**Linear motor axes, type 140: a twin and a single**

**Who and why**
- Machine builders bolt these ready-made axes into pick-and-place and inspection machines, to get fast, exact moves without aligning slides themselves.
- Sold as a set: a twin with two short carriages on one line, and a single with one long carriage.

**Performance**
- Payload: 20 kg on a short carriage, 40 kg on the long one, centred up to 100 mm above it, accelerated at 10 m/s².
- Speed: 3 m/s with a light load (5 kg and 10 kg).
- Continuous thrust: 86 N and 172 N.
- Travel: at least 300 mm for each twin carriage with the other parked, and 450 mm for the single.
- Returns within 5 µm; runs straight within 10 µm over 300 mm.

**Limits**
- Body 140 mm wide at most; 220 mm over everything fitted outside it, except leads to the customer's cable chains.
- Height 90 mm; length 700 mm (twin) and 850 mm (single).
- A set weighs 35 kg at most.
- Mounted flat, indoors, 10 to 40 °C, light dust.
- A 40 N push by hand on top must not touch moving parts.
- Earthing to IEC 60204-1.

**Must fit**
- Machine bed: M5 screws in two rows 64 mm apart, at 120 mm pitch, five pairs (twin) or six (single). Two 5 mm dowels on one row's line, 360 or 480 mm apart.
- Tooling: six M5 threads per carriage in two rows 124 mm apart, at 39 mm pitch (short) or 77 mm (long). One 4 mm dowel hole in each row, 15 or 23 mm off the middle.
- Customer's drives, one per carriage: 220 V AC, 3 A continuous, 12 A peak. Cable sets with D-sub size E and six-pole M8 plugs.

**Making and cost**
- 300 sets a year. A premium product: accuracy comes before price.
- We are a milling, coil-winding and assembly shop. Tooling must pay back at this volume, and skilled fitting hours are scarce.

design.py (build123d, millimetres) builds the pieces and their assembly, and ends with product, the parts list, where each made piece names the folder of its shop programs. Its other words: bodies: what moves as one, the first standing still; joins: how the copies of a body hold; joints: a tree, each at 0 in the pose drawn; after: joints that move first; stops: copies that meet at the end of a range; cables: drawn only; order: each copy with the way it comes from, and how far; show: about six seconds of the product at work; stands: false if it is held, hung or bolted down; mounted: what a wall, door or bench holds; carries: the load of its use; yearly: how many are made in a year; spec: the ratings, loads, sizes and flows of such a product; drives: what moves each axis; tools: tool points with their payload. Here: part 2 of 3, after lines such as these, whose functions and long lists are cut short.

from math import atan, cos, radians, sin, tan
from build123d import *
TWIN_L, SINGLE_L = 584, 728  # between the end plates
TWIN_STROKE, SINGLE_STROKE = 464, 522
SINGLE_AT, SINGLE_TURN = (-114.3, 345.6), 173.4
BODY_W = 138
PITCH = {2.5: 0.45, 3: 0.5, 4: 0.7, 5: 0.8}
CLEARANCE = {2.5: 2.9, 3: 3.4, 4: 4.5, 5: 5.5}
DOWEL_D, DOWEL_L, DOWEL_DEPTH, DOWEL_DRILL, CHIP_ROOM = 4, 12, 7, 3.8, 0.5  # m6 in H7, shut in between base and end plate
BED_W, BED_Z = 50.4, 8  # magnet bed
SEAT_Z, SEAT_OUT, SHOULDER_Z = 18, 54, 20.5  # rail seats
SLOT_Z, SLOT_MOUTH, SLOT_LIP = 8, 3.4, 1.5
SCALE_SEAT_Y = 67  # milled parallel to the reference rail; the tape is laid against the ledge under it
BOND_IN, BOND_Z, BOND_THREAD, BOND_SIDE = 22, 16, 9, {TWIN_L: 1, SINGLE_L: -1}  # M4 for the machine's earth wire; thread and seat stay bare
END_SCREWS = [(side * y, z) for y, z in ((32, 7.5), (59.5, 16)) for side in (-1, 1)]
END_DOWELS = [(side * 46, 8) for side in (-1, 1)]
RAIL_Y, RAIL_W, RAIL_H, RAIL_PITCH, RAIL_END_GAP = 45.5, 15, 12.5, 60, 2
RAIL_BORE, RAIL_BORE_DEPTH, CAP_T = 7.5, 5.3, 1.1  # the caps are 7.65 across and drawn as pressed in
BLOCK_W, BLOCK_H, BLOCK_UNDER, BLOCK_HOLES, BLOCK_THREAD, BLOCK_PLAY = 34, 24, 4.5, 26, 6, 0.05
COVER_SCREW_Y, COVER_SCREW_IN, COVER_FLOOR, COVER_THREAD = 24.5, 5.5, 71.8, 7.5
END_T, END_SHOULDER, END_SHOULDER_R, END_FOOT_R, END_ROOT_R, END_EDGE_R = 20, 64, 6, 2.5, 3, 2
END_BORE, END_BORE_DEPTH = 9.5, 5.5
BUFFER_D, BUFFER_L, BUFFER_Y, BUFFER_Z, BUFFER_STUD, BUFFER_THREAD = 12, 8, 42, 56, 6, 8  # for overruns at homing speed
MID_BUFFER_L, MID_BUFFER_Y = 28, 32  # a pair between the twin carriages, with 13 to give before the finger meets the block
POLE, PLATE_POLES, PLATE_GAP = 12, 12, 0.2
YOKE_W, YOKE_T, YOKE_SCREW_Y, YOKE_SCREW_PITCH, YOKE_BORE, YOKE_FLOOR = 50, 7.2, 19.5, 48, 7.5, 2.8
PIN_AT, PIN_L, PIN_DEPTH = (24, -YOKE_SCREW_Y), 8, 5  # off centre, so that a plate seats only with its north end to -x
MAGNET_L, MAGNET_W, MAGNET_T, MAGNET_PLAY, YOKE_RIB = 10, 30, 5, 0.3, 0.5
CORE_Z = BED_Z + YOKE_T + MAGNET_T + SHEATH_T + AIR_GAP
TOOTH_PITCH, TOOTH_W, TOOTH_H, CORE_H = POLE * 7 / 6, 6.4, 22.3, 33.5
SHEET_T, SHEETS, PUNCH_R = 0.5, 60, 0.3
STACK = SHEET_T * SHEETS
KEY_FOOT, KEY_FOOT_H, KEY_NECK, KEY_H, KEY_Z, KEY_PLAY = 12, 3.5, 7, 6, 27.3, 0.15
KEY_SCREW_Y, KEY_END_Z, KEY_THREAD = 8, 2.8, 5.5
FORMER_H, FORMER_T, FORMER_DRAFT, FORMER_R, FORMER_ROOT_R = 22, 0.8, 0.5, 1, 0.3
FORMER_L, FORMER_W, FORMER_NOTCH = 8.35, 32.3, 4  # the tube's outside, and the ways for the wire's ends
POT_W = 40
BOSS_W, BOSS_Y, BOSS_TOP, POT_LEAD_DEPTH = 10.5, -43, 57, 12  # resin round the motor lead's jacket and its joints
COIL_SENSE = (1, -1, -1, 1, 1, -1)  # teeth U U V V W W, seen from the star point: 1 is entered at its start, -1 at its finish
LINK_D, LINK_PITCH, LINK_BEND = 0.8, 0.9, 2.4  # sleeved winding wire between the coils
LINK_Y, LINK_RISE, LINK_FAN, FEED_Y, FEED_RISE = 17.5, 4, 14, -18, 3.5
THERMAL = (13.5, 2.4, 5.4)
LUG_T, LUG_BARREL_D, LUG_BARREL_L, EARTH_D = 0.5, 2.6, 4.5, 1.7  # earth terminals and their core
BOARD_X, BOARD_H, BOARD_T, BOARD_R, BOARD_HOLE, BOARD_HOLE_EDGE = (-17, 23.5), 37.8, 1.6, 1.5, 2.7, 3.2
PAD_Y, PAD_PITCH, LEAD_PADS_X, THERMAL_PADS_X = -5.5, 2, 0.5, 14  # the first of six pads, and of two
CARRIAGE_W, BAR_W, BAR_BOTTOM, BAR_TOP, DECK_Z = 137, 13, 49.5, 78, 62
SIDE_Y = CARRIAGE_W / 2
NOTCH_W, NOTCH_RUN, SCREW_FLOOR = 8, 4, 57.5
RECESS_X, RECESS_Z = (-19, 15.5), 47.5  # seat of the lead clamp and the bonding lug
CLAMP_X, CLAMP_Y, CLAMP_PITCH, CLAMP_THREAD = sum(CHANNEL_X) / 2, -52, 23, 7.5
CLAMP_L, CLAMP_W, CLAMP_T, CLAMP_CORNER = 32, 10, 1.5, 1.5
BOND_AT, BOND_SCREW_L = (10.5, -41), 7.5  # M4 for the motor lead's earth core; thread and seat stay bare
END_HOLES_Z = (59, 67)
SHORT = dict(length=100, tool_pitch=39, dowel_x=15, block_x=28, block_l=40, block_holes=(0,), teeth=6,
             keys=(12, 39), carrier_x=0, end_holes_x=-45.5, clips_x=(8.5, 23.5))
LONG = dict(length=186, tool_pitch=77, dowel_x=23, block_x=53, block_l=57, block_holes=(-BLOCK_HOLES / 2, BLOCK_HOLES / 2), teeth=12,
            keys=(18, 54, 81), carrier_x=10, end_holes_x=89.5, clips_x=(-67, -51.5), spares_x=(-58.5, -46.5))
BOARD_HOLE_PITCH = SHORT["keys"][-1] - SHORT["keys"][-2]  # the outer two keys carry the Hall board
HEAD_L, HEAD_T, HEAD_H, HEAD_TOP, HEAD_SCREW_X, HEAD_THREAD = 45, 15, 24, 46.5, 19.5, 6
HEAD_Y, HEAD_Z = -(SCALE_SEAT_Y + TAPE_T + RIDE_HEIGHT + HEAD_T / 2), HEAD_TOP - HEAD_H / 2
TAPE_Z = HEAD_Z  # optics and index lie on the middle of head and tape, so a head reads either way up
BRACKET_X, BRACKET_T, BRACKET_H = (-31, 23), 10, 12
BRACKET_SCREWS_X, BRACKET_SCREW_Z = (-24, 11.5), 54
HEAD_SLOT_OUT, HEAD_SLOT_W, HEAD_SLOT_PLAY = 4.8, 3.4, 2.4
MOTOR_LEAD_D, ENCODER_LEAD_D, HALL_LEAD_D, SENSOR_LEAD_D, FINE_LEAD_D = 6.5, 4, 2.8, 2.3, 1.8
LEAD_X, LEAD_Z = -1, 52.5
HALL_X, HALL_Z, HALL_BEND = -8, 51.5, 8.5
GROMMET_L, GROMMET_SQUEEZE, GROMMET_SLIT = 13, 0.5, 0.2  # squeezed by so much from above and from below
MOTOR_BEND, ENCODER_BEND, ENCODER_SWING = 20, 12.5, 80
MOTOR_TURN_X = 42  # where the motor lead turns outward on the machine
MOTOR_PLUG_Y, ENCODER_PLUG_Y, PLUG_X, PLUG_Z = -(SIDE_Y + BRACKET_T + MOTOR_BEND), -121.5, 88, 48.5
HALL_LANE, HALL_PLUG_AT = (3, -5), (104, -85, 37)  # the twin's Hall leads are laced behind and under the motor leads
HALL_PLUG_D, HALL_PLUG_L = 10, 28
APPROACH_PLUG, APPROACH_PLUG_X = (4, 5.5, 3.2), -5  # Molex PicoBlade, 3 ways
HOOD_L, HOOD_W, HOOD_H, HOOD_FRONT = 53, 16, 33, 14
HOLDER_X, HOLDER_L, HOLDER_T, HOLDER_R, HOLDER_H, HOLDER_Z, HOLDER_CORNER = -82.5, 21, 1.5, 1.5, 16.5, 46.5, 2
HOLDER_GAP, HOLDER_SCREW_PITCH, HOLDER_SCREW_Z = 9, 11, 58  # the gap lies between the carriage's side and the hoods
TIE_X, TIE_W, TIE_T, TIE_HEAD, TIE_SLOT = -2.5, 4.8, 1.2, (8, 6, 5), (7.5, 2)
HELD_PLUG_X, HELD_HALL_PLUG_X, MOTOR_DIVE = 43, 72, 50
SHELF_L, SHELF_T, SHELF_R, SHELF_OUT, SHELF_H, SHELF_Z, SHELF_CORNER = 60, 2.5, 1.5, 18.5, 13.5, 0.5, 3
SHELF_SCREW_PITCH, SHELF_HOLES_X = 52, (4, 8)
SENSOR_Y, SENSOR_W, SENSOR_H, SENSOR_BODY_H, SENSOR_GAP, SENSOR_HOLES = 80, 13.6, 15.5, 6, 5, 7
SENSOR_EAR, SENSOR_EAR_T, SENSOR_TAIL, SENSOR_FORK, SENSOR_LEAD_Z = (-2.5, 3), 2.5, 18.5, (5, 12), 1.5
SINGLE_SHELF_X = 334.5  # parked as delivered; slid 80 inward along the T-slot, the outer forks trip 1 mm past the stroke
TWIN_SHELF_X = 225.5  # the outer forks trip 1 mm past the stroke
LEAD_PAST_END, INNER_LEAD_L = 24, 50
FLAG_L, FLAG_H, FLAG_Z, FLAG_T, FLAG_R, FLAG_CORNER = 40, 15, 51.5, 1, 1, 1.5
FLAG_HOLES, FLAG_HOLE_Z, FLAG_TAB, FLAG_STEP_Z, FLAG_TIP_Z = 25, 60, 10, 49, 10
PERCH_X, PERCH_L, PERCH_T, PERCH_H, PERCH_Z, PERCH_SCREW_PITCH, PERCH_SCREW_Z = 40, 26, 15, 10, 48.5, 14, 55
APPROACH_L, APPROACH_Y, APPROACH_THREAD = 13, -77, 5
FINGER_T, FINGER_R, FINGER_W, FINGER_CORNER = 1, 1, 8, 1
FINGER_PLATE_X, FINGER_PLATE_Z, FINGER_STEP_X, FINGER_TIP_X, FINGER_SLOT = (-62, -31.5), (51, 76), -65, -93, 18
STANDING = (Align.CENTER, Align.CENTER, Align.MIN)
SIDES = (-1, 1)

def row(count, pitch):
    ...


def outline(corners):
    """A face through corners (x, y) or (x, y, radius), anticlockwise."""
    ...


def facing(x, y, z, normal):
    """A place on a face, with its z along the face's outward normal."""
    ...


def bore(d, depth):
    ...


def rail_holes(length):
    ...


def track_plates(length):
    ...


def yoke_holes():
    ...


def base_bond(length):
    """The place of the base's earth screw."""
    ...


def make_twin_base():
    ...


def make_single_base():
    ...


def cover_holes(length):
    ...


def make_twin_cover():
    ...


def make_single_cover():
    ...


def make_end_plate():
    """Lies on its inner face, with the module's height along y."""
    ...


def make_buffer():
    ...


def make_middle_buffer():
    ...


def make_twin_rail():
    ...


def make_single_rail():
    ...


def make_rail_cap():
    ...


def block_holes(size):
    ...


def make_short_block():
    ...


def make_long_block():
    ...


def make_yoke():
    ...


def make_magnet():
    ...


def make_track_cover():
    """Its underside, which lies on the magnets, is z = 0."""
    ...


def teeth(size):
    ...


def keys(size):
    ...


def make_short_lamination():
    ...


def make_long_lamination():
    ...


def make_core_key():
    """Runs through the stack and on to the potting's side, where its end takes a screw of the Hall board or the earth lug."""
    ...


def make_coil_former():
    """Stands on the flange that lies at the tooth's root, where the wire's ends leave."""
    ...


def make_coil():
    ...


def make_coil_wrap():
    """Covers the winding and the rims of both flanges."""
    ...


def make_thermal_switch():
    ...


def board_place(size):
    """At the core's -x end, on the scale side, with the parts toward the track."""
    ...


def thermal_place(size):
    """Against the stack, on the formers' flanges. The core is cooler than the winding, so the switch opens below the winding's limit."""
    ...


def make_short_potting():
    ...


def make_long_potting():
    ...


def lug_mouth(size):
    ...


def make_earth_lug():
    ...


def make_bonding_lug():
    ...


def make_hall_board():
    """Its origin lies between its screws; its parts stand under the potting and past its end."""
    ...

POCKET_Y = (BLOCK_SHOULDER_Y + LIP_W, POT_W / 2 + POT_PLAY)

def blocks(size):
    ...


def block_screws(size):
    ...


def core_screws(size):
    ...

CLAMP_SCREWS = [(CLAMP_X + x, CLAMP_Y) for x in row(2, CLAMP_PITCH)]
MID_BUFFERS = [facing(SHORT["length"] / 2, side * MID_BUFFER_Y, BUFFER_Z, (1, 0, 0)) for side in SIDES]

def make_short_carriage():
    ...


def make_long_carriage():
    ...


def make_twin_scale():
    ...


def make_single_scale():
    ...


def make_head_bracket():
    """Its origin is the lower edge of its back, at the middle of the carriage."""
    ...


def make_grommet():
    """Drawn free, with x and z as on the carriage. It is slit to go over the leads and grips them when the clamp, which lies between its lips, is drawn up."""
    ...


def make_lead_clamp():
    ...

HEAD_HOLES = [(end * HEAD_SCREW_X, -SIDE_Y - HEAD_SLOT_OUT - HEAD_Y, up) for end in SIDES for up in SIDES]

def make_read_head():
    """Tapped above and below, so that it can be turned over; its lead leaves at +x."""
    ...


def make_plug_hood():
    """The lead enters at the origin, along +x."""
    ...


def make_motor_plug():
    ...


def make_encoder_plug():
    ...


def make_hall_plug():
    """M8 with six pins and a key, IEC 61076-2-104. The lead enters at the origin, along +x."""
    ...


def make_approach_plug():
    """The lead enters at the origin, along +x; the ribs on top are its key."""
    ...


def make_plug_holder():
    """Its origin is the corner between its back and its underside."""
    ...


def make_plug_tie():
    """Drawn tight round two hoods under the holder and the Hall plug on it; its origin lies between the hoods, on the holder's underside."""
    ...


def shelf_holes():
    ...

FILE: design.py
def make_sensor_bracket():
    """Its origin is the corner between its back and its underside."""
    with BuildPart() as part:
        with BuildSketch(Plane.YZ):
            add(outline([(0, 0, SHELF_R + SHELF_T), (SHELF_OUT, 0), (SHELF_OUT, SHELF_T), (SHELF_T, SHELF_T, SHELF_R), (SHELF_T, SHELF_H), (0, SHELF_H)]))
        extrude(amount=SHELF_L / 2, both=True)
        fillet(part.edges().filter_by(Axis.Z).group_by(Axis.Y)[-1] + part.edges().filter_by(Axis.Y).group_by(Axis.Z)[-1], SHELF_CORNER)
        with Locations(*(facing(x, SHELF_T, SLOT_Z - SHELF_Z, (0, 1, 0)) for x in row(2, SHELF_SCREW_PITCH))):
            bore(CLEARANCE[3], SHELF_T)
        with Locations(*((x, y, SHELF_T) for x, y in shelf_holes())):
            bore(2.5, SHELF_T)
    return part.part


def fork(x0, x1):
    """A slot sensor's two posts between x0 and x1."""
    with Locations(*(((x0 + x1) / 2, y, 0) for y in row(2, (SENSOR_W + SENSOR_GAP) / 2))):
        Box(x1 - x0, (SENSOR_W - SENSOR_GAP) / 2, SENSOR_H, align=STANDING)


def make_limit_sensor():
    """Its origin lies between its screws; the lead leaves at +x."""
    with BuildPart() as part:
        with Locations((SENSOR_EAR[0], 0, 0)):
            Box(SENSOR_EAR[1] - SENSOR_EAR[0], SENSOR_W, SENSOR_EAR_T, align=(Align.MIN, Align.CENTER, Align.MIN))
        with Locations((SENSOR_EAR[1], 0, 0)):
            Box(SENSOR_TAIL - SENSOR_EAR[1], SENSOR_W, SENSOR_BODY_H, align=(Align.MIN, Align.CENTER, Align.MIN))
        fork(*SENSOR_FORK)
        chamfer(part.edges().filter_by(Axis.Y).group_by(Axis.Z)[-1], 0.8)
        with Locations(*((0, y, SENSOR_EAR_T) for y in row(2, SENSOR_HOLES))):
            bore(CLEARANCE[2.5], SENSOR_EAR_T)
    return part.part


FLAG_OUT = SENSOR_Y + FLAG_T / 2 - SIDE_Y


def make_limit_flag():
    """Its origin lies between its screws, on the carriage's side."""
    foot, step, tip = (z - FLAG_HOLE_Z for z in (FLAG_Z, FLAG_STEP_Z, FLAG_TIP_Z))
    with BuildPart() as part:
        with BuildSketch(Plane.XZ):
            with Locations((0, foot + FLAG_H / 2)):
                RectangleRounded(FLAG_L, FLAG_H, FLAG_CORNER)
            with GridLocations(FLAG_HOLES, 0, 2, 1):
                Circle(CLEARANCE[3] / 2, mode=Mode.SUBTRACT)
        extrude(amount=-FLAG_T)
        with BuildSketch(Plane.YZ):
            add(outline([(0, foot), (0, step, FLAG_R + FLAG_T), (FLAG_OUT - FLAG_T, step, FLAG_R), (FLAG_OUT - FLAG_T, tip), (FLAG_OUT, tip),
                         (FLAG_OUT, step + FLAG_T, FLAG_R + FLAG_T), (FLAG_T, step + FLAG_T, FLAG_R), (FLAG_T, foot)]))
        extrude(amount=FLAG_TAB / 2, both=True)
        fillet(part.edges().filter_by(Axis.Y).group_by(Axis.Z)[0], FLAG_CORNER)
    return part.part


def make_approach_block():
    """Its origin is the middle of the lower edge of its back."""
    with BuildPart() as part:
        Box(PERCH_L, PERCH_T, PERCH_H, align=(Align.CENTER, Align.MAX, Align.MIN))
        with Locations(*(facing(x, 0, PERCH_SCREW_Z - PERCH_Z, (0, 1, 0)) for x in row(2, PERCH_SCREW_PITCH))):
            bore(CLEARANCE[3], PERCH_T)
        with Locations(*((0, APPROACH_Y + SIDE_Y + y, PERCH_H) for y in row(2, SENSOR_HOLES))):
            bore(CLEARANCE[3], PERCH_H)
    return part.part


def make_approach_sensor():
    with BuildPart() as part:
        Box(APPROACH_L, SENSOR_W, SENSOR_BODY_H, align=STANDING)
        fork(-APPROACH_L / 2, APPROACH_L / 2)
        chamfer(part.edges().filter_by(Axis.Y).group_by(Axis.Z)[-1], 0.8)
        with Locations(*(facing(0, y, 0, (0, 0, -1)) for y in row(2, SENSOR_HOLES))):
            bore(3, APPROACH_THREAD)
    return part.part


FINGER_OUT = APPROACH_Y + SIDE_Y - FINGER_T / 2


def make_approach_finger():
    """Drawn on the carriage's side, with x and z as on the carriage. It swivels on its upper screw to set the finger's height."""
    (left, right), (bottom, top), step = FINGER_PLATE_X, FINGER_PLATE_Z, FINGER_STEP_X
    with BuildPart() as part:
        with BuildSketch(Plane.XZ):
            add(outline([(left, bottom, FINGER_CORNER), (right, bottom, FINGER_CORNER), (right, top, FINGER_CORNER), (left, top)]))
            with Locations((SHORT["end_holes_x"], END_HOLES_Z[0])):
                SlotOverall(FINGER_SLOT, CLEARANCE[3], mode=Mode.SUBTRACT)
            with Locations((SHORT["end_holes_x"], END_HOLES_Z[1])):
                Circle(CLEARANCE[3] / 2, mode=Mode.SUBTRACT)
        extrude(amount=FINGER_T)
        with BuildSketch(Plane.XY.offset(top)):
            add(outline([(left, 0), (step - FINGER_T, 0, FINGER_R + FINGER_T), (step - FINGER_T, FINGER_OUT + FINGER_T, FINGER_R),
                         (FINGER_TIP_X, FINGER_OUT + FINGER_T), (FINGER_TIP_X, FINGER_OUT), (step, FINGER_OUT, FINGER_R + FINGER_T),
                         (step, -FINGER_T, FINGER_R), (left, -FINGER_T)]))
        extrude(amount=-FINGER_W)
        fillet(part.edges().filter_by(Axis.Y).group_by(Axis.X)[0], FINGER_CORNER)
    return part.part


# ---- Standard parts

def screw(size, length, head, key):
    """head: the corners of the head's half section, from its bearing face up."""
    top = head[-1][1]
    with BuildPart() as part:
        with BuildSketch(Plane.XZ):
            add(outline([(0, -length), (0.38 * size, -length), (size / 2, 0.12 * size - length), (size / 2, 0), *head, (0, top)]))
        revolve(axis=Axis.Z)
        with BuildSketch(Plane.XY.offset(top)):
            RegularPolygon(key / 2, 6, major_radius=False)
        extrude(amount=-0.55 * top, mode=Mode.SUBTRACT)
    return part.part


def cap_screw(size, length):
    d, key = {2.5: (4.5, 2), 4: (7, 3), 5: (8.5, 4)}[size]  # ISO 4762
    return screw(size, length, [(d / 2, 0), (d / 2, 0.9 * size), (d / 2 - 0.1 * size, size)], key)


def button_screw(size, length, flanged=False):
    d, high, key = {2.5: (4.7, 1.4, 1.5), 3: (5.7, 1.65, 2)}[size]  # ISO 7380-1 and -2
    rim = [(3.45, 0), (3.45, 0.6), (0.45 * d, 0.6)] if flanged else [(d / 2, 0), (d / 2, 0.15 * high), (0.45 * d, 0.4 * high)]
    return screw(size, length, [*rim, (0.35 * d, 0.78 * high), (0.22 * d, high)], key)


def make_bonding_screw():
    """M4 x 8 button head on a captive toothed washer, which is drawn flattened."""
    d, high, washer = 7.6, 2.2, 0.5
    head = [(d / 2, 0), (d / 2, 0.15 * high), (0.45 * d, 0.4 * high), (0.35 * d, 0.78 * high), (0.22 * d, high)]
    return screw(4, BOND_SCREW_L, [(4, 0), (4, washer), *((r, washer + z) for r, z in head)], 2.5)


def make_slot_nut():
    with BuildPart() as part:
        with BuildSketch():
            RegularPolygon(5.5 / 2, 6, major_radius=False)  # ISO 4032 M3
            Circle(1.5, mode=Mode.SUBTRACT)
        extrude(amount=2.4)
    return part.part


def dowel(length):
    with BuildPart() as part:
        Cylinder(DOWEL_D / 2, length, align=STANDING)
        chamfer(part.edges().filter_by(GeomType.CIRCLE), 0.4)
    return part.part


# ---- Where everything stands: each copy belongs to a module, a carriage, a magnet plate, an end or a sensor bracket

LENGTH = {"twin": TWIN_L, "single": SINGLE_L}
SIZE = {"X1": SHORT, "X2": SHORT, "X3": LONG}
INWARD = {"X1": 1, "X2": -1, "X3": -1}  # from where each carriage stands toward the middle of its module
PLACE = {"twin": Pos(), "single": Pos(*SINGLE_AT) * Rot(0, 0, SINGLE_TURN)}
MODULE = {"twin": "twin", "single": "single"}


def station(name, module, spot):
    PLACE[name], MODULE[name] = PLACE[module] * spot, module
    return name


MODULES = list(LENGTH)
MOVERS = [station(name, module, Pos(-INWARD[name] * stroke / 2, 0))
          for name, module, stroke in (("X1", "twin", TWIN_STROKE), ("X2", "twin", TWIN_STROKE), ("X3", "single", SINGLE_STROKE))]
SHORTS, LONGS = MOVERS[:2], MOVERS[2:]
PLATES = [station(f"{m} magnet plate {k}", m, Pos(x, 0, BED_Z)) for m in MODULES for k, x in enumerate(track_plates(LENGTH[m]), 1)]
ENDS = [station(f"{m} end {k}", m, Plane((end * LENGTH[m] / 2, 0, 0), x_dir=(0, end, 0), z_dir=(end, 0, 0)).location)
        for m in MODULES for k, end in enumerate(SIDES, 1)]
SHELF_X = {f"{m} limit {k}": end * x for m, x in zip(MODULES, (TWIN_SHELF_X, SINGLE_SHELF_X)) for k, end in enumerate(SIDES, 1)}
SHELVES = [station(name, name.split()[0], Pos(x, BODY_W / 2, SHELF_Z)) for name, x in SHELF_X.items()]

CORE = Pos(0, 0, CORE_Z)
OUTWARD, SENSOR_SIDE, UPSIDE_DOWN = Rot(90, 0, 0), Rot(-90, 0, 0), Rot(180, 0, 0)
BOND = Pos(*BOND_AT, RECESS_Z) * UPSIDE_DOWN
HOLDER = Pos(HOLDER_X, -SIDE_Y, HOLDER_Z)
HELD_Y = -SIDE_Y - HOLDER_GAP - HOOD_W
APPROACH_END = Pos(APPROACH_PLUG_X, APPROACH_Y, PERCH_Z + PERCH_H + SENSOR_BODY_H / 2) * Rot(0, 0, 180)


def board(mover):
    return CORE * board_place(SIZE[mover])


def core_earth(mover):
    return CORE * Pos(SIZE[mover]["keys"][0], -POT_W / 2, KEY_Z + KEY_END_Z) * OUTWARD


def sensor_ways(shelf):
    """Which way each sensor on a bracket faces: a limit at every end, and a home sensor where a carriage is homed."""
    return (-1,) if shelf == "single limit 1" else SIDES


def sensors(shelf):
    return [Pos(way * SHELF_HOLES_X[0], SENSOR_Y - BODY_W / 2, SHELF_T) * Rot(0, 0, 90 - 90 * way) for way in sensor_ways(shelf)]


def plugs(mover):
    """Where the motor lead, the encoder lead and the Hall lead enter their plugs."""
    if mover in SHORTS:
        spots = [(PLUG_X, MOTOR_PLUG_Y, PLUG_Z), (PLUG_X, ENCODER_PLUG_Y, PLUG_Z), HALL_PLUG_AT]
    else:
        spots = [*((HELD_PLUG_X, HELD_Y + y, HOLDER_Z - HOOD_H / 2) for y in row(2, HOOD_W)), (HELD_HALL_PLUG_X, HELD_Y, HOLDER_Z + HOLDER_T + HALL_PLUG_D / 2)]
    return [Pos(INWARD[mover] * x, y, z) * Rot(0, 90 - 90 * INWARD[mover], 0) for x, y, z in spots]


def on(owners, spots):
    """The owner and the place of each copy; spots: a list, or a function of the owner that gives one."""
    return [(owner, PLACE[owner] * spot) for owner in owners for spot in (spots(owner) if callable(spots) else spots)]


def on_rails(module, z):
    return [Pos(x, side * RAIL_Y, SEAT_Z + z) for side in SIDES for x in rail_holes(LENGTH[module])]


def on_teeth(mover):
    return [CORE * Pos(x, 0, TOOTH_H) * UPSIDE_DOWN for x in teeth(SIZE[mover])]


HERE = [Pos()]
RAILS = [Pos(0, side * RAIL_Y, SEAT_Z) for side in SIDES]
STACKED = [CORE * Pos(0, STACK / 2 - k * SHEET_T, 0) * OUTWARD for k in range(SHEETS)]
SPOTS = {
    "Twin base": on(["twin"], HERE),
    "Single base": on(["single"], HERE),
    "Twin cover": on(["twin"], HERE),
    "Single cover": on(["single"], HERE),
    "Cover screw": on(MODULES, lambda m: [Pos(x, y, COVER_FLOOR) for x, y in cover_holes(LENGTH[m])]),
    "End plate": on(ENDS, HERE),
    "End screw": on(ENDS, [Pos(x, y, END_T - END_BORE_DEPTH) for x, y in END_SCREWS]),
    "Dowel": on(ENDS, [Pos(x, y, -DOWEL_DEPTH) for x, y in END_DOWELS]),
    "Buffer": on(ENDS, [Pos(side * BUFFER_Y, BUFFER_Z) * UPSIDE_DOWN for side in SIDES]),
    "Twin rail": on(["twin"], RAILS),
    "Single rail": on(["single"], RAILS),
    "Rail screw": on(MODULES, lambda m: on_rails(m, RAIL_H - RAIL_BORE_DEPTH)),
    "Rail cap": on(MODULES, lambda m: on_rails(m, RAIL_H)),
    "Twin scale": on(["twin"], [Pos(0, -SCALE_SEAT_Y, TAPE_Z)]),
    "Single scale": on(["single"], [Pos(0, -SCALE_SEAT_Y, TAPE_Z)]),
    "Track pin": on(PLATES, [Pos(*PIN_AT, -PIN_DEPTH)]),
    "Yoke": on(PLATES, HERE),
    "Magnet": on(PLATES, [Pos(x, 0, YOKE_T) * (Pos(0, 0, MAGNET_T) * UPSIDE_DOWN if k % 2 else Pos()) for k, x in enumerate(row(PLATE_POLES, POLE))]),
    "Track cover": on(PLATES, [Pos(0, 0, YOKE_T + MAGNET_T)]),
    "Yoke screw": on(PLATES, [Pos(x, y, YOKE_FLOOR) for x, y in yoke_holes()]),
    "Short carriage": on(SHORTS, HERE),
    "Long carriage": on(LONGS, HERE),
    "Short block": on(SHORTS, [Pos(0, 0, SEAT_Z) * spot for spot in blocks(SHORT)]),
    "Long block": on(LONGS, [Pos(0, 0, SEAT_Z) * spot for spot in blocks(LONG)]),
    "Block screw": on(MOVERS, lambda c: [Pos(x, y, SCREW_FLOOR) for x, y in block_screws(SIZE[c])]),
    "Short lamination": on(SHORTS, STACKED),
    "Long lamination": on(LONGS, STACKED),
    "Core key": on(MOVERS, lambda c: [CORE * Pos(x, 0, KEY_Z) for x in keys(SIZE[c])]),
    "Core screw": on(MOVERS, lambda c: [Pos(x, y, SCREW_FLOOR) for x, y in core_screws(SIZE[c])]),
    "Coil former": on(MOVERS, on_teeth),
    "Coil": on(MOVERS, on_teeth),
    "Coil wrap": on(MOVERS, on_teeth),
    "Thermal switch": on(MOVERS, lambda c: [CORE * thermal_place(SIZE[c])]),
    "Short potting": on(SHORTS, [CORE]),
    "Long potting": on(LONGS, [CORE]),
    "Hall board": on(MOVERS, lambda c: [board(c)]),
    "Board screw": on(MOVERS, lambda c: [board(c) * Pos(x, 0) * UPSIDE_DOWN for x in row(2, BOARD_HOLE_PITCH)]),
    "Earth lug": on(MOVERS, lambda c: [core_earth(c)]),
    "Earth screw": on(MOVERS, lambda c: [core_earth(c) * Pos(0, 0, LUG_T)]),
    "Bonding lug": on(MOVERS, [BOND]),
    "Bonding screw": on(MOVERS, [BOND * Pos(0, 0, LUG_T)]) + on(MODULES, lambda m: [base_bond(LENGTH[m])]),
    "Grommet": on(MOVERS, [Pos(0, CLAMP_Y)]),
    "Lead clamp": on(MOVERS, [Pos(CLAMP_X, CLAMP_Y, RECESS_Z - CLAMP_T)]),
    "Clamp screw": on(MOVERS, [Pos(x, y, RECESS_Z - CLAMP_T) * UPSIDE_DOWN for x, y in CLAMP_SCREWS]),
    "Head bracket": on(MOVERS, [Pos(0, -SIDE_Y, HEAD_TOP)]),
    "Bracket screw": on(MOVERS, [Pos(x, -SIDE_Y - BRACKET_T, BRACKET_SCREW_Z) * OUTWARD for x in BRACKET_SCREWS_X]),
    "Read head": on(MOVERS, lambda c: [Pos(0, HEAD_Y, HEAD_Z) * Rot(0, 90 - 90 * INWARD[c], 0)]),
    "Head screw": on(MOVERS, [Pos(end * HEAD_SCREW_X, -SIDE_Y - HEAD_SLOT_OUT, HEAD_TOP + BRACKET_H) for end in SIDES]),
    "Motor plug hood": on(MOVERS, lambda c: plugs(c)[:1]),
    "Motor plug": on(MOVERS, lambda c: [plugs(c)[0] * Pos(HOOD_L, 0)]),
    "Encoder plug hood": on(MOVERS, lambda c: plugs(c)[1:2]),
    "Encoder plug": on(MOVERS, lambda c: [plugs(c)[1] * Pos(HOOD_L, 0)]),
    "Hall plug": on(MOVERS, lambda c: plugs(c)[2:]),
    "Plug holder": on(LONGS, [HOLDER]),
    "Holder screw": on(LONGS, [Pos(HOLDER_X + x, -SIDE_Y - HOLDER_T, HOLDER_SCREW_Z) * OUTWARD for x in row(2, HOLDER_SCREW_PITCH)]),
    "Plug tie": on(LONGS, [Pos(HOLDER_X + TIE_X, HELD_Y, HOLDER_Z)]),
    "Limit flag": on(MOVERS, [Pos(0, SIDE_Y, FLAG_HOLE_Z)]),
    "Flag screw": on(MOVERS, [Pos(x, SIDE_Y + FLAG_T, FLAG_HOLE_Z) * SENSOR_SIDE for x in row(2, FLAG_HOLES)]),
    "Sensor bracket": on(SHELVES, HERE),
    "Slot screw": on(SHELVES, [Pos(x, SHELF_T, SLOT_Z - SHELF_Z) * SENSOR_SIDE for x in row(2, SHELF_SCREW_PITCH)]),
    "Slot nut": on(SHELVES, [Pos(x, -SLOT_LIP, SLOT_Z - SHELF_Z) * OUTWARD for x in row(2, SHELF_SCREW_PITCH)]),
    "Limit sensor": on(SHELVES, sensors),
    "Sensor screw": on(SHELVES, lambda s: [spot * Pos(0, y, SENSOR_EAR_T) for spot in sensors(s) for y in row(2, SENSOR_HOLES)]),
    "Middle buffer": on(["X1"], MID_BUFFERS),
    "Approach block": on(["X1"], [Pos(PERCH_X, -SIDE_Y, PERCH_Z)]),
    "Approach block screw": on(["X1"], [Pos(PERCH_X + x, -SIDE_Y - PERCH_T, PERCH_SCREW_Z) * OUTWARD for x in row(2, PERCH_SCREW_PITCH)]),
    "Approach sensor": on(["X1"], [Pos(PERCH_X, APPROACH_Y, PERCH_Z + PERCH_H)]),
    "Approach sensor screw": on(["X1"], [Pos(PERCH_X, APPROACH_Y + y, PERCH_Z) * UPSIDE_DOWN for y in row(2, SENSOR_HOLES)]),
    "Approach plug": on(["X1"], [APPROACH_END]),
    "Approach finger": on(["X2"], [Pos(0, -SIDE_Y, 0)]),
    "Finger screw": on(["X2"], [Pos(SHORT["end_holes_x"], -SIDE_Y - FINGER_T, z) * OUTWARD for z in END_HOLES_Z]),
}


def copies(piece, shape):
    return [place * shape for _, place in SPOTS[piece]]


if __name__ == "__main__":
    assembly = Compound(children=[
        *copies("Twin base", make_twin_base()),  # Twin base
        *copies("Single base", make_single_base()),  # Single base
        *copies("Twin cover", make_twin_cover()),  # Twin cover
        *copies("Single cover", make_single_cover()),  # Single cover
        *copies("Cover screw", cap_screw(2.5, 12)),  # Cover screw
        *copies("End plate", make_end_plate()),  # End plate
        *copies("End screw", cap_screw(5, 25)),  # End screw
        *copies("Dowel", dowel(DOWEL_L)),  # Dowel
        *copies("Buffer", make_buffer()),  # Buffer
        *copies("Twin rail", make_twin_rail()),  # Twin rail
        *copies("Single rail", make_single_rail()),  # Single rail
        *copies("Rail screw", cap_screw(4, 16)),  # Rail screw
        *copies("Rail cap", make_rail_cap()),  # Rail cap
        *copies("Twin scale", make_twin_scale()),  # Twin scale
        *copies("Single scale", make_single_scale()),  # Single scale
        *copies("Track pin", dowel(PIN_L)),  # Track pin
        *copies("Yoke", make_yoke()),  # Yoke
        *copies("Magnet", make_magnet()),  # Magnet
        *copies("Track cover", make_track_cover()),  # Track cover
        *copies("Yoke screw", cap_screw(4, 10)),  # Yoke screw
        *copies("Short carriage", make_short_carriage()),  # Short carriage
        *copies("Long carriage", make_long_carriage()),  # Long carriage
        *copies("Short block", make_short_block()),  # Short block
        *copies("Long block", make_long_block()),  # Long block
        *copies("Block screw", cap_screw(4, 20)),  # Block screw
        *copies("Short lamination", make_short_lamination()),  # Short lamination
        *copies("Long lamination", make_long_lamination()),  # Long lamination
        *copies("Core key", make_core_key()),  # Core key
        *copies("Core screw", cap_screw(4, 8)),  # Core screw
        *copies("Coil former", make_coil_former()),  # Coil former
        *copies("Coil", make_coil()),  # Coil
        *copies("Coil wrap", make_coil_wrap()),  # Coil wrap
        *copies("Thermal switch", make_thermal_switch()),  # Thermal switch
        *copies("Short potting", make_short_potting()),  # Short potting
        *copies("Long potting", make_long_potting()),  # Long potting
        *copies("Hall board", make_hall_board()),  # Hall board
        *copies("Board screw", button_screw(2.5, 6)),  # Board screw
        *copies("Earth lug", make_earth_lug()),  # Earth lug
        *copies("Earth screw", button_screw(2.5, 5)),  # Earth screw
        *copies("Bonding lug", make_bonding_lug()),  # Bonding lug
        *copies("Bonding screw", make_bonding_screw()),  # Bonding screw
        *copies("Grommet", make_grommet()),  # Grommet
        *copies("Lead clamp", make_lead_clamp()),  # Lead clamp
        *copies("Clamp screw", button_screw(3, 8)),  # Clamp screw
        *copies("Head bracket", make_head_bracket()),  # Head bracket
        *copies("Bracket screw", button_screw(3, 16, flanged=True)),  # Bracket screw

        *copies("Read head", make_read_head()),  # Read head
        *copies("Head screw", button_screw(3, 16)),  # Head screw
        *copies("Motor plug hood", make_plug_hood()),  # Motor plug hood
        *copies("Motor plug", make_motor_plug()),  # Motor plug
        *copies("Encoder plug hood", make_plug_hood()),  # Encoder plug hood
        *copies("Encoder plug", make_encoder_plug()),  # Encoder plug
        *copies("Hall plug", make_hall_plug()),  # Hall plug
        *copies("Plug holder", make_plug_holder()),  # Plug holder
        *copies("Holder screw", button_screw(3, 6)),  # Holder screw
        *copies("Plug tie", make_plug_tie()),  # Plug tie
        *copies("Limit flag", make_limit_flag()),  # Limit flag
        *copies("Flag screw", button_screw(3, 6)),  # Flag screw
        *copies("Sensor bracket", make_sensor_bracket()),  # Sensor bracket
        *copies("Slot screw", button_screw(3, 8)),  # Slot screw
        *copies("Slot nut", make_slot_nut()),  # Slot nut
        *copies("Limit sensor", make_limit_sensor()),  # Limit sensor
        *copies("Sensor screw", button_screw(2.5, 5)),  # Sensor screw
        *copies("Middle buffer", make_middle_buffer()),  # Middle buffer
        *copies("Approach block", make_approach_block()),  # Approach block
        *copies("Approach block screw", button_screw(3, 20, flanged=True)),  # Approach block screw
        *copies("Approach sensor", make_approach_sensor()),  # Approach sensor
        *copies("Approach sensor screw", button_screw(3, 14)),  # Approach sensor screw
        *copies("Approach plug", make_approach_plug()),  # Approach plug
        *copies("Approach finger", make_approach_finger()),  # Approach finger
        *copies("Finger screw", button_screw(3, 6)),  # Finger screw
    ])


# ---- The product's description

def names(piece, *owners):
    return [f"{piece}-{k}" for k, (owner, _) in enumerate(SPOTS[piece], 1) if owner in owners]


def one(piece, owner):
    return names(piece, owner)[0]


def sized(piece, owner):
    """The name of a piece that comes in two lengths."""
    return f"{owner.title() if owner in MODULES else 'Short' if owner in SHORTS else 'Long'} {piece}"


def within(owners, module):
    return [owner for owner in owners if MODULE[owner] == module]


def point(place, *xyz):
    return [round(v, 3) for v in (place * Pos(*xyz)).position]


def way(place, *xyz):
    return [round(v, 6) for v in (Rot(*place.orientation) * Pos(*xyz)).position.normalized()]


def made(piece, material, finish):
    return {piece: {"folder": piece.lower().replace(" ", "_"), "material": material, "finish": finish}}


def bought(piece, name, finish, material=None, grams=None, threads=None, flexible=False):
    given = {"bought": name, "finish": finish, "material": material, "grams": grams, "threads": threads, "flexible": flexible}
    return {piece: {word: value for word, value in given.items() if value}}


def thread(size, start, depth, male=False, up=1):
    x, y, z = start
    return {"male": male, "d": size, "pitch": PITCH[size], "from": [x, y, z], "to": [x, y, z - up * depth]}


def block_threads(size):
    return [thread(4, (x, y, BLOCK_H), BLOCK_THREAD) for x, y in block_holes(size)]


def joins():
    pairs = []
    for m in MODULES:
        rails, caps = names(sized("rail", m), m), names("Rail cap", m)
        pairs += [[cap, rails[2 * k // len(caps)], "press"] for k, cap in enumerate(caps)]
        pairs += [[one(sized("scale", m), m), one(sized("base", m), m), "glue"]]
    for plate in PLATES:
        pairs += [[magnet, one(piece, plate), "glue"] for magnet in names("Magnet", plate) for piece in ("Yoke", "Track cover")]
    for c in MOVERS:
        sheets, resin = names(sized("lamination", c), c), one(sized("potting", c), c)
        pairs += [[a, b, "glue"] for a, b in zip(sheets, sheets[1:])]
        pairs += [[coil, former, "tie"] for coil, former in zip(names("Coil", c), names("Coil former", c))]
        pairs += [[wrap, coil, "glue"] for wrap, coil in zip(names("Coil wrap", c), names("Coil", c))]
        pairs += [[name, resin, "glue"] for name in (sheets[0], sheets[-1], *names("Coil former", c), *names("Coil wrap", c), *names("Core key", c), one("Thermal switch", c))]
    for c in LONGS:
        pairs += [[one("Plug tie", c), one(piece, c), "tie"] for piece in ("Plug holder", "Motor plug hood", "Encoder plug hood", "Hall plug")]
    return pairs


def put(what, owner, direction=(0, 0, 1), travel=30):
    """A step: the owner's copies of a piece, or a list of names, come from that direction of the owner's frame."""
    return {"put": names(what, owner) if isinstance(what, str) else what, "from": way(PLACE[owner], *direction), "travel": travel}


def group(name, first, *steps):
    return {"group": name, "steps": [{"put": first}, *steps]}


UP, DOWN, SCALE_SIDE, FAR_SIDE = (0, 0, 1), (0, 0, -1), (0, -1, 0), (0, 1, 0)


def carriage_groups(c):
    sheets = names(sized("lamination", c), c)
    for former, coil, wrap in zip(names("Coil former", c), names("Coil", c), names("Coil wrap", c)):
        yield group(f"wound {coil}", [former], {"put": [coil], "in_place": "wound"}, {"put": [wrap], "in_place": "wound"})
    yield group(f"{c} coil unit", sheets[:1], *(put([sheet], c, SCALE_SIDE, 5) for sheet in sheets[1:]),
                put("Core key", c, SCALE_SIDE, 40), *(put([f"@wound {coil}"], c, DOWN, 25) for coil in names("Coil", c)),
                put("Thermal switch", c, SCALE_SIDE, 10), {"put": names(sized("potting", c), c), "in_place": "poured"},
                *(put(piece, c, SCALE_SIDE, 10) for piece in ("Hall board", "Board screw", "Earth lug", "Earth screw")))
    yield group(f"{c} carriage", names(sized("carriage", c), c), put([f"@{c} coil unit"], c, DOWN, 45), put("Core screw", c),
                *(put(piece, c, DOWN) for piece in ("Bonding lug", "Bonding screw", "Grommet", "Lead clamp", "Clamp screw", sized("block", c))),
                put("Block screw", c, travel=45), *([put("Middle buffer", c, (1, 0, 0))] if c == "X1" else []))


def module_steps(m):
    plates, ends, shelves, movers = (within(owners, m) for owners in (PLATES, ENDS, SHELVES, MOVERS))
    yield from (put(sized("base", m), m, travel=100), put(sized("rail", m), m, travel=40), put("Rail screw", m, travel=50), put("Rail cap", m))
    for plate in plates:
        yield group(plate, names("Yoke", plate), put("Magnet", plate, travel=10), put("Track cover", plate, travel=10))
        yield from (put("Track pin", plate, travel=50), put([f"@{plate}"], m, travel=50), put("Yoke screw", plate, travel=50))
    for c in movers:
        yield from carriage_groups(c)
        yield put([f"@{c} carriage"], c, (-INWARD[c], 0, 0), SIZE[c]["length"] + 30)
    for shelf in shelves:
        yield put("Slot nut", shelf, (SHELF_X[shelf], 0, 0), 110)
    for end in ends:
        yield from (put("Dowel", end, travel=15), group(end, names("End plate", end), put("Buffer", end, DOWN, 15)))
        yield from (put([f"@{end}"], end), put("End screw", end))
    yield from (put(sized("scale", m), m, SCALE_SIDE, 10), put("Bonding screw", m, (0, BOND_SIDE[LENGTH[m]], 0)))
    for shelf in shelves:
        yield from (put("Sensor bracket", shelf, FAR_SIDE), put("Slot screw", shelf, FAR_SIDE), put("Limit sensor", shelf), put("Sensor screw", shelf))
    for c in movers:
        yield from (put("Head bracket", c, travel=40), put("Bracket screw", c, SCALE_SIDE), put("Read head", c, SCALE_SIDE), put("Head screw", c))
        yield from (put("Limit flag", c), put("Flag screw", c, FAR_SIDE))
        if c in LONGS:
            yield from (put("Plug holder", c, SCALE_SIDE), put("Holder screw", c, SCALE_SIDE))
        yield put("Hall plug", c, travel=50)
        for plug in ("Motor plug", "Encoder plug")[::1 if c in SHORTS else -1]:
            yield put([one(f"{plug} hood", c), one(plug, c)], c, SCALE_SIDE, 50)
        if c in LONGS:
            yield {"put": names("Plug tie", c), "in_place": "tied"}
    if m == "twin":
        yield group("approach sensor", names("Approach block", "X1"), put("Approach sensor", "X1"), put("Approach sensor screw", "X1", DOWN))
        yield from (put(["@approach sensor"], "X1", SCALE_SIDE), put("Approach block screw", "X1", SCALE_SIDE), put("Approach plug", "X1"))
        yield from (put("Approach finger", "X2", SCALE_SIDE), put("Finger screw", "X2", SCALE_SIDE))
    yield from (put(sized("cover", m), m), put("Cover screw", m))


def cable(body, place, d, course, finish="black rubber", tail=()):
    """tail: the bodies of the last points of the course, where these dangle."""
    bodies = [*[body] * (len(course) - len(tail)), *tail]
    return {"d": d, "finish": finish, "through": [[b, point(place, *at), way(place, *heading)] for b, (at, heading) in zip(bodies, course)]}


def bend(start, heading, toward, radius, angle):
    """The middle and the end of an arc that leaves start along heading, each with its direction."""
    start, heading, toward = Vector(start), Vector(heading), Vector(toward)
    return [(start + (heading * sin(a) + toward * (1 - cos(a))) * radius, heading * cos(a) + toward * sin(a)) for a in (radians(angle / 2), radians(angle))]


def crank(start, end, heading):
    """Two equal arcs that take a lead aside and leave its direction as it was."""
    start, end, heading = Vector(start), Vector(end), Vector(heading)
    chord = (end - start).normalized()
    return [(start, heading), ((start + end) / 2, chord * 2 * chord.dot(heading) - heading), (end, heading)]


def backward(course):
    return [(at, -Vector(heading)) for at, heading in reversed(course)]


JACKET_END = Vector(LEAD_X, BOSS_Y + POT_LEAD_DEPTH, LEAD_Z)
HEAD_OUTLET_X, ASIDE = (HEAD_L + 1) / 2, Vector(0, ENCODER_PLUG_Y - HEAD_Y, PLUG_Z - HEAD_Z)
BEND_LEG = ENCODER_BEND * tan(radians(ENCODER_SWING / 2))
LANE_X = HEAD_OUTLET_X + 2 * BEND_LEG + ASIDE.length / tan(radians(ENCODER_SWING))
TURN_OUT = {"Encoder plug": (LANE_X - BEND_LEG, ENCODER_PLUG_Y, 120), "Motor plug": (MOTOR_TURN_X, MOTOR_PLUG_Y, 90)}  # where each lead bends, and how far
PIGTAILS = [(c, plug) for c in SHORTS for plug in TURN_OUT]


def pigtail(c, plug):
    """The body of a plug."""
    return f"{c} {plug.lower()}" if (c, plug) in PIGTAILS else c


def turned_out(pigtails):
    return {f"{pigtail(c, plug)} swing": TURN_OUT[plug][2] for c, plug in pigtails}


def pigtail_swing(c, plug):
    x, y, angle = TURN_OUT[plug]
    return {"name": f"{pigtail(c, plug)} swing", "type": "hinge", "on": c, "moves": pigtail(c, plug), "at": point(PLACE[c], INWARD[c] * x, y, PLUG_Z),
            "axis": [0, 0, -INWARD[c]], "range": [0, angle], "slack": True, **({"after": turned_out([(c, "Encoder plug")])} if plug == "Motor plug" else {})}


def motor_lead(c):
    """On the single it bends down on its way to the held plug."""
    along, plug = Vector(INWARD[c], 0, 0), plugs(c)[0].position
    outlet = Vector(LEAD_X, plug.Y + MOTOR_BEND, LEAD_Z)
    if c in SHORTS:
        turn = bend(outlet, SCALE_SIDE, along, MOTOR_BEND, 90)
    else:
        dive = radians(MOTOR_DIVE)
        turn = bend(outlet, SCALE_SIDE, along * cos(dive) + Vector(DOWN) * sin(dive), MOTOR_BEND, 90)
        turn += bend(*turn[-1], along * sin(dive) + Vector(UP) * cos(dive), MOTOR_BEND, MOTOR_DIVE)
    return cable(c, PLACE[c], MOTOR_LEAD_D, [(JACKET_END, SCALE_SIDE), (outlet, SCALE_SIDE), *turn, (plug, along)], tail=[pigtail(c, "Motor plug")])


def encoder_lead(c):
    along, plug, outlet = Vector(INWARD[c], 0, 0), plugs(c)[1].position, Vector(INWARD[c] * HEAD_OUTLET_X, HEAD_Y, HEAD_Z)
    if c in LONGS:
        return cable(c, PLACE[c], ENCODER_LEAD_D, crank(outlet, plug, along))
    lane = Vector(INWARD[c] * LANE_X, ENCODER_PLUG_Y, PLUG_Z)
    at, heading = bend(lane, -along, -ASIDE.normalized(), ENCODER_BEND, ENCODER_SWING)[-1]
    swing = [*bend(outlet, along, ASIDE.normalized(), ENCODER_BEND, ENCODER_SWING), (at, -heading), (lane, along)]
    return cable(c, PLACE[c], ENCODER_LEAD_D, [(outlet, along), *swing, (plug, along)], tail=[pigtail(c, "Encoder plug")] * 2)


def hall_lead(c):
    """From its pads along the board, through the recess and the clamp, and out beside the motor lead."""
    along, plug, outlet = Vector(INWARD[c], 0, 0), plugs(c)[2].position, Vector(HALL_X, -SIDE_Y - BRACKET_T, HALL_Z)
    pads = (board(c) * Pos(LEAD_PADS_X + 2.5 * PAD_PITCH, PAD_Y, -HALL_LEAD_D / 2)).position
    turn = (HALL_X - HALL_BEND, pads.Y, pads.Z)
    middle, end = bend(turn, (1, 0, 0), SCALE_SIDE, HALL_BEND, 90)
    inside = [(pads, (1, 0, 0)), (turn, (1, 0, 0)), middle, *crank(end[0], (HALL_X, CLAMP_Y + GROMMET_L / 2, HALL_Z), SCALE_SIDE), (outlet, SCALE_SIDE)]
    y, z = (MOTOR_PLUG_Y + HALL_LANE[0], LEAD_Z + HALL_LANE[1]) if c in SHORTS else (plug.Y, plug.Z)
    outside = [(at + (0, 0, (z - HALL_Z) * k / 2), heading) for k, (at, heading) in enumerate(bend(outlet, SCALE_SIDE, along, outlet.Y - y, 90), 1)]
    laced = [((INWARD[c] * MOTOR_TURN_X, y, z - 1), along)] if c in SHORTS else []
    return cable(c, PLACE[c], HALL_LEAD_D, [*inside, *outside, *laced, (plug, along)], tail=[pigtail(c, "Motor plug")])


def riser(x, y, toward_x, rise=LINK_RISE, lean=0):
    """A coil's wire comes up through the notch in its former, and turns along the core."""
    start, up = Vector(x, y, CORE_Z + TOOTH_H - FORMER_T), Vector(0, sin(radians(lean)), cos(radians(lean)))
    turn = start + up * (rise - LINK_BEND)
    return [(start, up), (turn, up), *bend(turn, up, (1 if toward_x > x else -1, 0, 0), LINK_BEND, 90)]


def coil_ends(size):
    """The middle of each coil, and where its phase enters and leaves it. All coils are wound and fitted alike, with the start at the -x side
    of the notch and the finish at +x. The long unit's second six lie seven poles on, so they are connected the other way round."""
    senses = [*COIL_SENSE, *(-sense for sense in COIL_SENSE)]
    return [(x, x - sense * FORMER_NOTCH / 4, x + sense * FORMER_NOTCH / 4) for x, sense in zip(teeth(size), senses)]


def coil_links(c):
    """Neighbouring pairs of coils share a phase, and are joined finish to finish or start to start, under the longer links.
    Each phase runs from the star point through its coils; the last one's free end takes the other notch to the motor lead."""
    phases = [[ends for k, ends in enumerate(coil_ends(SIZE[c])) if k // 2 % 3 == phase] for phase in range(3)]
    links = [[(leaves, enters) for (_, _, leaves), (_, enters, _) in zip(coils, coils[1:])] for coils in phases]
    firsts, leans = [enters for (_, enters, _), *_ in phases], row(4, LINK_FAN)
    runs = [(chain[::2], LINK_RISE - LINK_PITCH, leans[1]) for chain in links]
    runs += [(chain[1::2], LINK_RISE, lean) for chain, lean in zip(links, leans)]
    for pairs, rise, lean in (*runs, (zip(firsts, firsts[1:]), LINK_RISE, leans[-1])):
        for a, b in pairs:
            yield cable(c, PLACE[c], LINK_D, [*riser(a, LINK_Y, b, rise, lean), *backward(riser(b, LINK_Y, a, rise, lean))], "copper")
    for (*_, (last, _, _)), step in zip(phases, row(3, LINK_PITCH)):
        feed = riser(last, FEED_Y, LEAD_X, FEED_RISE + step)
        at, along = feed[-1]
        turn = Vector(LEAD_X, at.Y, at.Z) - along * LINK_BEND
        middle, end = bend(turn, along, SCALE_SIDE, LINK_BEND, 90)
        yield cable(c, PLACE[c], LINK_D, [*feed, (turn, along), middle, *crank(end[0], JACKET_END + (0, 0, 2 * step), SCALE_SIDE)], "copper")


def earth_leads(c):
    """The motor lead's earth core forks in the resin: one leg goes to the carriage, the other to a key of the iron core."""
    fork, bond = JACKET_END + (EARTH_D, 0, -EARTH_D), (BOND * Pos(*lug_mouth(4))).position
    turn, across = Vector(fork.X, POCKET_Y[0] - EARTH_D, fork.Z), Vector(bond.X - fork.X, 0, bond.Z - fork.Z)
    loop = bend(turn, FAR_SIDE, across.normalized(), across.length / 2, 180)
    yield cable(c, PLACE[c], EARTH_D, [(fork, FAR_SIDE), (turn, FAR_SIDE), *loop, (bond, SCALE_SIDE)], "green rubber")
    key = (core_earth(c) * Pos(*lug_mouth(2.5))).position
    turn = Vector(fork.X, key.Y - (fork.Z - key.Z), fork.Z)
    drop = bend(turn, FAR_SIDE, DOWN, fork.Z - key.Z, 90)
    loop = bend(*drop[-1], (1, 0, 0), (key.X - fork.X) / 2, 180)
    yield cable(c, PLACE[c], EARTH_D, [(fork, FAR_SIDE), (turn, FAR_SIDE), *drop, *loop], "green rubber")


def thermal_leads(c):
    """From the switch, through the resin, to their pads on the Hall board."""
    switch = (CORE * thermal_place(SIZE[c]) * Pos(-THERMAL[0] / 2, 0)).position
    for k, y in enumerate(row(2, LINK_PITCH)):
        pad = (board(c) * Pos(THERMAL_PADS_X + k * PAD_PITCH, PAD_Y, BOARD_T)).position
        start, turn = ((x, switch.Y + y, pad.Z) for x in (switch.X, pad.X + LINK_BEND))
        course = [(start, (-1, 0, 0)), (turn, (-1, 0, 0)), *bend(turn, (-1, 0, 0), SCALE_SIDE, LINK_BEND, 90), (pad, SCALE_SIDE)]
        yield cable(c, PLACE[c], LINK_D, course, "white rubber")


def approach_lead():
    plug = APPROACH_END.position
    return cable("X1", PLACE["X1"], FINE_LEAD_D, [((x, plug.Y, plug.Z), (-1, 0, 0)) for x in (PERCH_X - APPROACH_L / 2, plug.X)])


def limit_leads(shelf):
    """The outer sensor's lead runs on past the end plate; both end free, for the machine's terminals."""
    for facing_way, spot in zip(sensor_ways(shelf), sensors(shelf)):
        outer = facing_way * SHELF_X[shelf] > 0
        end = LENGTH[MODULE[shelf]] / 2 + END_T + LEAD_PAST_END - abs(SHELF_X[shelf]) - SHELF_HOLES_X[0] if outer else SENSOR_TAIL + INNER_LEAD_L
        yield cable("frame", PLACE[shelf] * spot, SENSOR_LEAD_D, [((x, 0, SENSOR_LEAD_Z), (1, 0, 0)) for x in (SENSOR_TAIL, end)])


OVERRUN = (TWIN_L - SHORT["length"] - TWIN_STROKE) / 2 - BUFFER_L
MEETING = TWIN_STROKE - SHORT["length"] - MID_BUFFER_L
# Each twin carriage's range holds with the other parked at its end.
RANGE = {"X1": [-OVERRUN, MEETING], "X2": [-MEETING, OVERRUN], "X3": [-OVERRUN, SINGLE_STROKE + OVERRUN]}
AXIS = {"X1": [1, 0, 0], "X2": [1, 0, 0], "X3": way(PLACE["X3"], -1, 0, 0)}
THRUST, PEAK_THRUST, PAYLOAD = 86, 270, 20  # N, N and kg for six teeth: two coils of 128 turns a phase give 33 N/A cold, 32 warm, and 3.1 ohms between lines
UNITS = {c: SIZE[c]["teeth"] // SHORT["teeth"] for c in MOVERS}
DANGLING = {pigtail(c, plug): [one(f"{plug} hood", c), one(plug, c), *(names("Hall plug", c) if plug == "Motor plug" else [])] for c, plug in PIGTAILS}
CARRIED = {c: [name for piece in SPOTS for name in names(piece, c) if not any(name in pair for pair in DANGLING.values())] for c in MOVERS}
SILVER, PALE, BLUE, BLACK = "#a2a2a0 anodised aluminium", "#f0efec anodised aluminium", "#23486e anodised aluminium", "#2a2a2a plastic"

product = {
    "name": "Linear motor modules, type 140, twin and single",
    "yearly": 300,
    "pieces": {
        **made("Twin base", "aluminium 6063-T6", SILVER),
        **made("Single base", "aluminium 6063-T6", SILVER),
        **made("Twin cover", "aluminium 6063-T6", PALE),
        **made("Single cover", "aluminium 6063-T6", PALE),
        **made("End plate", "aluminium 6061-T6", SILVER),
        **made("Short carriage", "aluminium 6061-T6", BLUE),
        **made("Long carriage", "aluminium 6061-T6", BLUE),
        **made("Yoke", "mild steel S235", "nickel"),
        **made("Track cover", "stainless steel 304", "blackened steel"),
        **made("Short lamination", "electrical steel M400-50A", "steel"),
        **made("Long lamination", "electrical steel M400-50A", "steel"),
        **made("Core key", "mild steel S235", "zinc steel"),
        **made("Coil former", "PBT-GF30 V0", "#e6dfc8 plastic"),
        **made("Hall board", "FR4", "black plastic"),
        **made("Lead clamp", "stainless steel 304", "stainless steel"),
        **made("Plug holder", "stainless steel 304", "stainless steel"),
        **made("Head bracket", "aluminium 6061-T6", SILVER),
        **made("Limit flag", "stainless steel 304", "stainless steel"),
        **made("Sensor bracket", "steel DC01", "zinc steel"),
        **made("Approach block", "aluminium 6061-T6", SILVER),
        **made("Approach finger", "stainless steel 304", "stainless steel"),
        **bought("Twin rail", "linear guide rail EGR15U x 580, hardened and ground", "steel", "steel", 725),
        **bought("Single rail", "linear guide rail EGR15U x 724, hardened and ground", "steel", "steel", 905),
        **bought("Rail cap", "rail hole cap C4", "#555555 plastic", "acetal (POM)", 0.1),
        **bought("Short block", "linear guide ball block EGH15SA, light preload, with wipers and flush grease nipple", "steel", "steel", 90, block_threads(SHORT)),
        **bought("Long block", "linear guide ball block EGH15CA, light preload, with wipers and flush grease nipple", "steel", "steel", 150, block_threads(LONG)),
        **bought("Magnet", "magnet NdFeB N45SH 30 x 10 x 5, nickel plated", "nickel", "steel", 11.3),
        # Only wire, paper and resin are bought: the maker winds and wraps the coils on their formers and pots each unit in a mould
        **bought("Coil", "linear motor coil, 128 turns of 0.56 enamelled copper wire, grade 2, class H, 3 A", "copper", "copper", 24.5),
        **bought("Coil wrap", "aramid insulating paper 0.18 x 22, self-adhesive, class H", "#e3d9b8 plastic", "aramid paper", 0.35, flexible=True),
        **bought("Thermal switch", "bimetal thermal switch TB02, 90 C, normally closed, in a 4 kV sleeve", "steel", "steel", 1),
        **bought("Short potting", "epoxy potting resin, heat conducting, class H, 60 g", "black plastic", "epoxy", 60),
        **bought("Long potting", "epoxy potting resin, heat conducting, class H, 105 g", "black plastic", "epoxy", 105),
        **bought("Earth lug", "earth ring terminal M2.5 with lock teeth, crimped, 0.75 mm2", "nickel", "copper", 0.23),
        **bought("Bonding lug", "earth ring terminal M4 with lock teeth, crimped, 0.75 mm2", "nickel", "copper", 0.33),
        **bought("Bonding screw", "earth screw M4x8, button head, with captive toothed washer", "stainless steel", "stainless steel 304", 1.4,
                 [thread(4, (0, 0, 0), BOND_SCREW_L, male=True)]),
        **bought("Twin scale", "optical scale tape 8 x 552, 20 um pitch, index in the track, self-adhesive", "#b9ad72 metal", "steel", 20),
        **bought("Single scale", "optical scale tape 8 x 696, 20 um pitch, index in the track, self-adhesive", "#b9ad72 metal", "steel", 25),
        **bought("Read head", "optical read head 0.5 um, 5 V 0.5 W, RS-422, prewired", BLACK, "zinc", 45,
                 [thread(3, (x, y, up * HEAD_H / 2), HEAD_THREAD, up=up) for x, y, up in HEAD_HOLES]),
        **bought("Grommet", "slit cable grommet insert 15.5 x 12 x 13, with lips, for leads of 6.5 and 2.8", "black rubber", "rubber NBR", 2.1),
        **bought("Hall plug", "plug M8, 6 pins, keyed, 30 V 1.5 A, moulded on its lead", BLACK, "PA6", 4),
        **bought("Approach plug", "cable plug Molex PicoBlade 51021-0300, 3 ways, keyed, 24 V 1 A", BLACK, "PA6", 0.1),
        **bought("Plug tie", "cable tie 4.8 x 200", "black plastic", "PA6", 1.2, flexible=True),
        **bought("Motor plug hood", "D-sub plug DE-9 with hood and cable clamp, 7.5 A a pin", BLACK, "ABS V0", 14),
        **bought("Motor plug", "D-sub plug DE-9 with hood and cable clamp, 7.5 A a pin", "nickel", "steel", 3.5),
        **bought("Encoder plug hood", "D-sub plug DE-15 with hood and cable clamp", BLACK, "ABS V0", 14),
        **bought("Encoder plug", "D-sub plug DE-15 with hood and cable clamp", "nickel", "steel", 3.5),
        **bought("Limit sensor", "slot photo sensor, close mounting, 5 mm gap, 24 V 0.5 W, prewired", BLACK, "PBT-GF30", 4),
        **bought("Approach sensor", "slot photo sensor with M3 brass inserts, 5 mm gap, 24 V 0.5 W, prewired", BLACK, "PBT-GF30", 4,
                 [thread(3, (0, y, 0), APPROACH_THREAD, up=-1) for y in row(2, SENSOR_HOLES)]),
        **bought("Buffer", "urethane buffer 12 x 8 with M4 stud", "#c9c6b8 rubber", "TPU", 2, [thread(4, (0, 0, 0), BUFFER_STUD, male=True)]),
        **bought("Middle buffer", "urethane buffer 12 x 28 with M4 stud", "#c9c6b8 rubber", "TPU", 5, [thread(4, (0, 0, 0), BUFFER_STUD, male=True)]),
        **bought("Bracket screw", "flanged button head socket screw M3x16, ISO 7380-2", "stainless steel", "stainless steel 304", 1,
                 [thread(3, (0, 0, 0), 16, male=True)]),
        **bought("Approach block screw", "flanged button head socket screw M3x20, ISO 7380-2", "stainless steel", "stainless steel 304", 1.2,
                 [thread(3, (0, 0, 0), 20, male=True)]),
        **bought("Cover screw", "ISO4762 M2.5x12", "blackened steel"),
        **bought("End screw", "ISO4762 M5x25", "blackened steel"),
        **bought("Rail screw", "ISO4762 M4x16", "blackened steel"),
        **bought("Yoke screw", "ISO4762 M4x10", "stainless steel"),
        **bought("Block screw", "ISO4762 M4x20", "blackened steel"),
        **bought("Core screw", "ISO4762 M4x8", "blackened steel"),
        **bought("Board screw", "ISO7380 M2.5x6", "stainless steel"),
        **bought("Earth screw", "ISO7380 M2.5x5", "stainless steel"),
        **bought("Clamp screw", "ISO7380 M3x8", "blackened steel"),
        **bought("Holder screw", "ISO7380 M3x6", "blackened steel"),
        **bought("Head screw", "ISO7380 M3x16", "blackened steel"),
        **bought("Flag screw", "ISO7380 M3x6", "blackened steel"),
        **bought("Slot screw", "ISO7380 M3x8", "blackened steel"),
        **bought("Sensor screw", "ISO7380 M2.5x5", "blackened steel"),
        **bought("Approach sensor screw", "ISO7380 M3x14", "stainless steel"),
        **bought("Finger screw", "ISO7380 M3x6", "stainless steel"),
        **bought("Slot nut", "ISO4032 M3", "stainless steel"),
        **bought("Dowel", "ISO2338 4x12", "steel"),
        **bought("Track pin", "ISO2338 4x8", "steel"),
    },
    "bodies": {"frame": ["Twin base-1", "Single base-1"], **CARRIED, **DANGLING},
    # The laminations are bonded by their baked varnish. Every screw but the earth screws is set with medium threadlocker.
    "joins": joins(),
    "joints": [
        *({"name": c, "type": "slide", "on": "frame", "moves": c, "at": point(PLACE[c], 0, 0, SEAT_Z + RAIL_H), "axis": AXIS[c], "range": RANGE[c],
           **({"after": turned_out(PIGTAILS)} if c in SHORTS else {})} for c in MOVERS),
        *(pigtail_swing(c, plug) for c, plug in PIGTAILS),
    ],
    "stops": [
        {"joint": "X1", "at": RANGE["X1"][0], "between": ["Short carriage-1", one("Buffer", "twin end 1")]},
        {"joint": "X1", "at": RANGE["X1"][1], "between": ["Middle buffer-1", "Short carriage-2"]},
        {"joint": "X2", "at": RANGE["X2"][0], "between": ["Short carriage-2", "Middle buffer-1"]},
        {"joint": "X2", "at": RANGE["X2"][1], "between": ["Short carriage-2", one("Buffer", "twin end 2")]},
        {"joint": "X3", "at": RANGE["X3"][0], "between": ["Long carriage-1", one("Buffer", "single end 2")]},
        {"joint": "X3", "at": RANGE["X3"][1], "between": ["Long carriage-1", one("Buffer", "single end 1")]},
    ],
    "drives": [{"joint": c, "by": [magnet, one("Coil", c)], "rated": THRUST * UNITS[c], "peak": PEAK_THRUST * UNITS[c], "speed": 3000, "brake": False}
               for c, magnet in zip(MOVERS, ("Magnet-2", "Magnet-42", "Magnet-95"))],
    "tools": [{"on": one(sized("carriage", c), c), "at": point(PLACE[c], 0, 0, BAR_TOP), "payload_kg": PAYLOAD * UNITS[c]} for c in MOVERS],
    "carries": [{"on": [one(sized("carriage", c), c)], "newtons": 10 * PAYLOAD * UNITS[c]} for c in MOVERS],
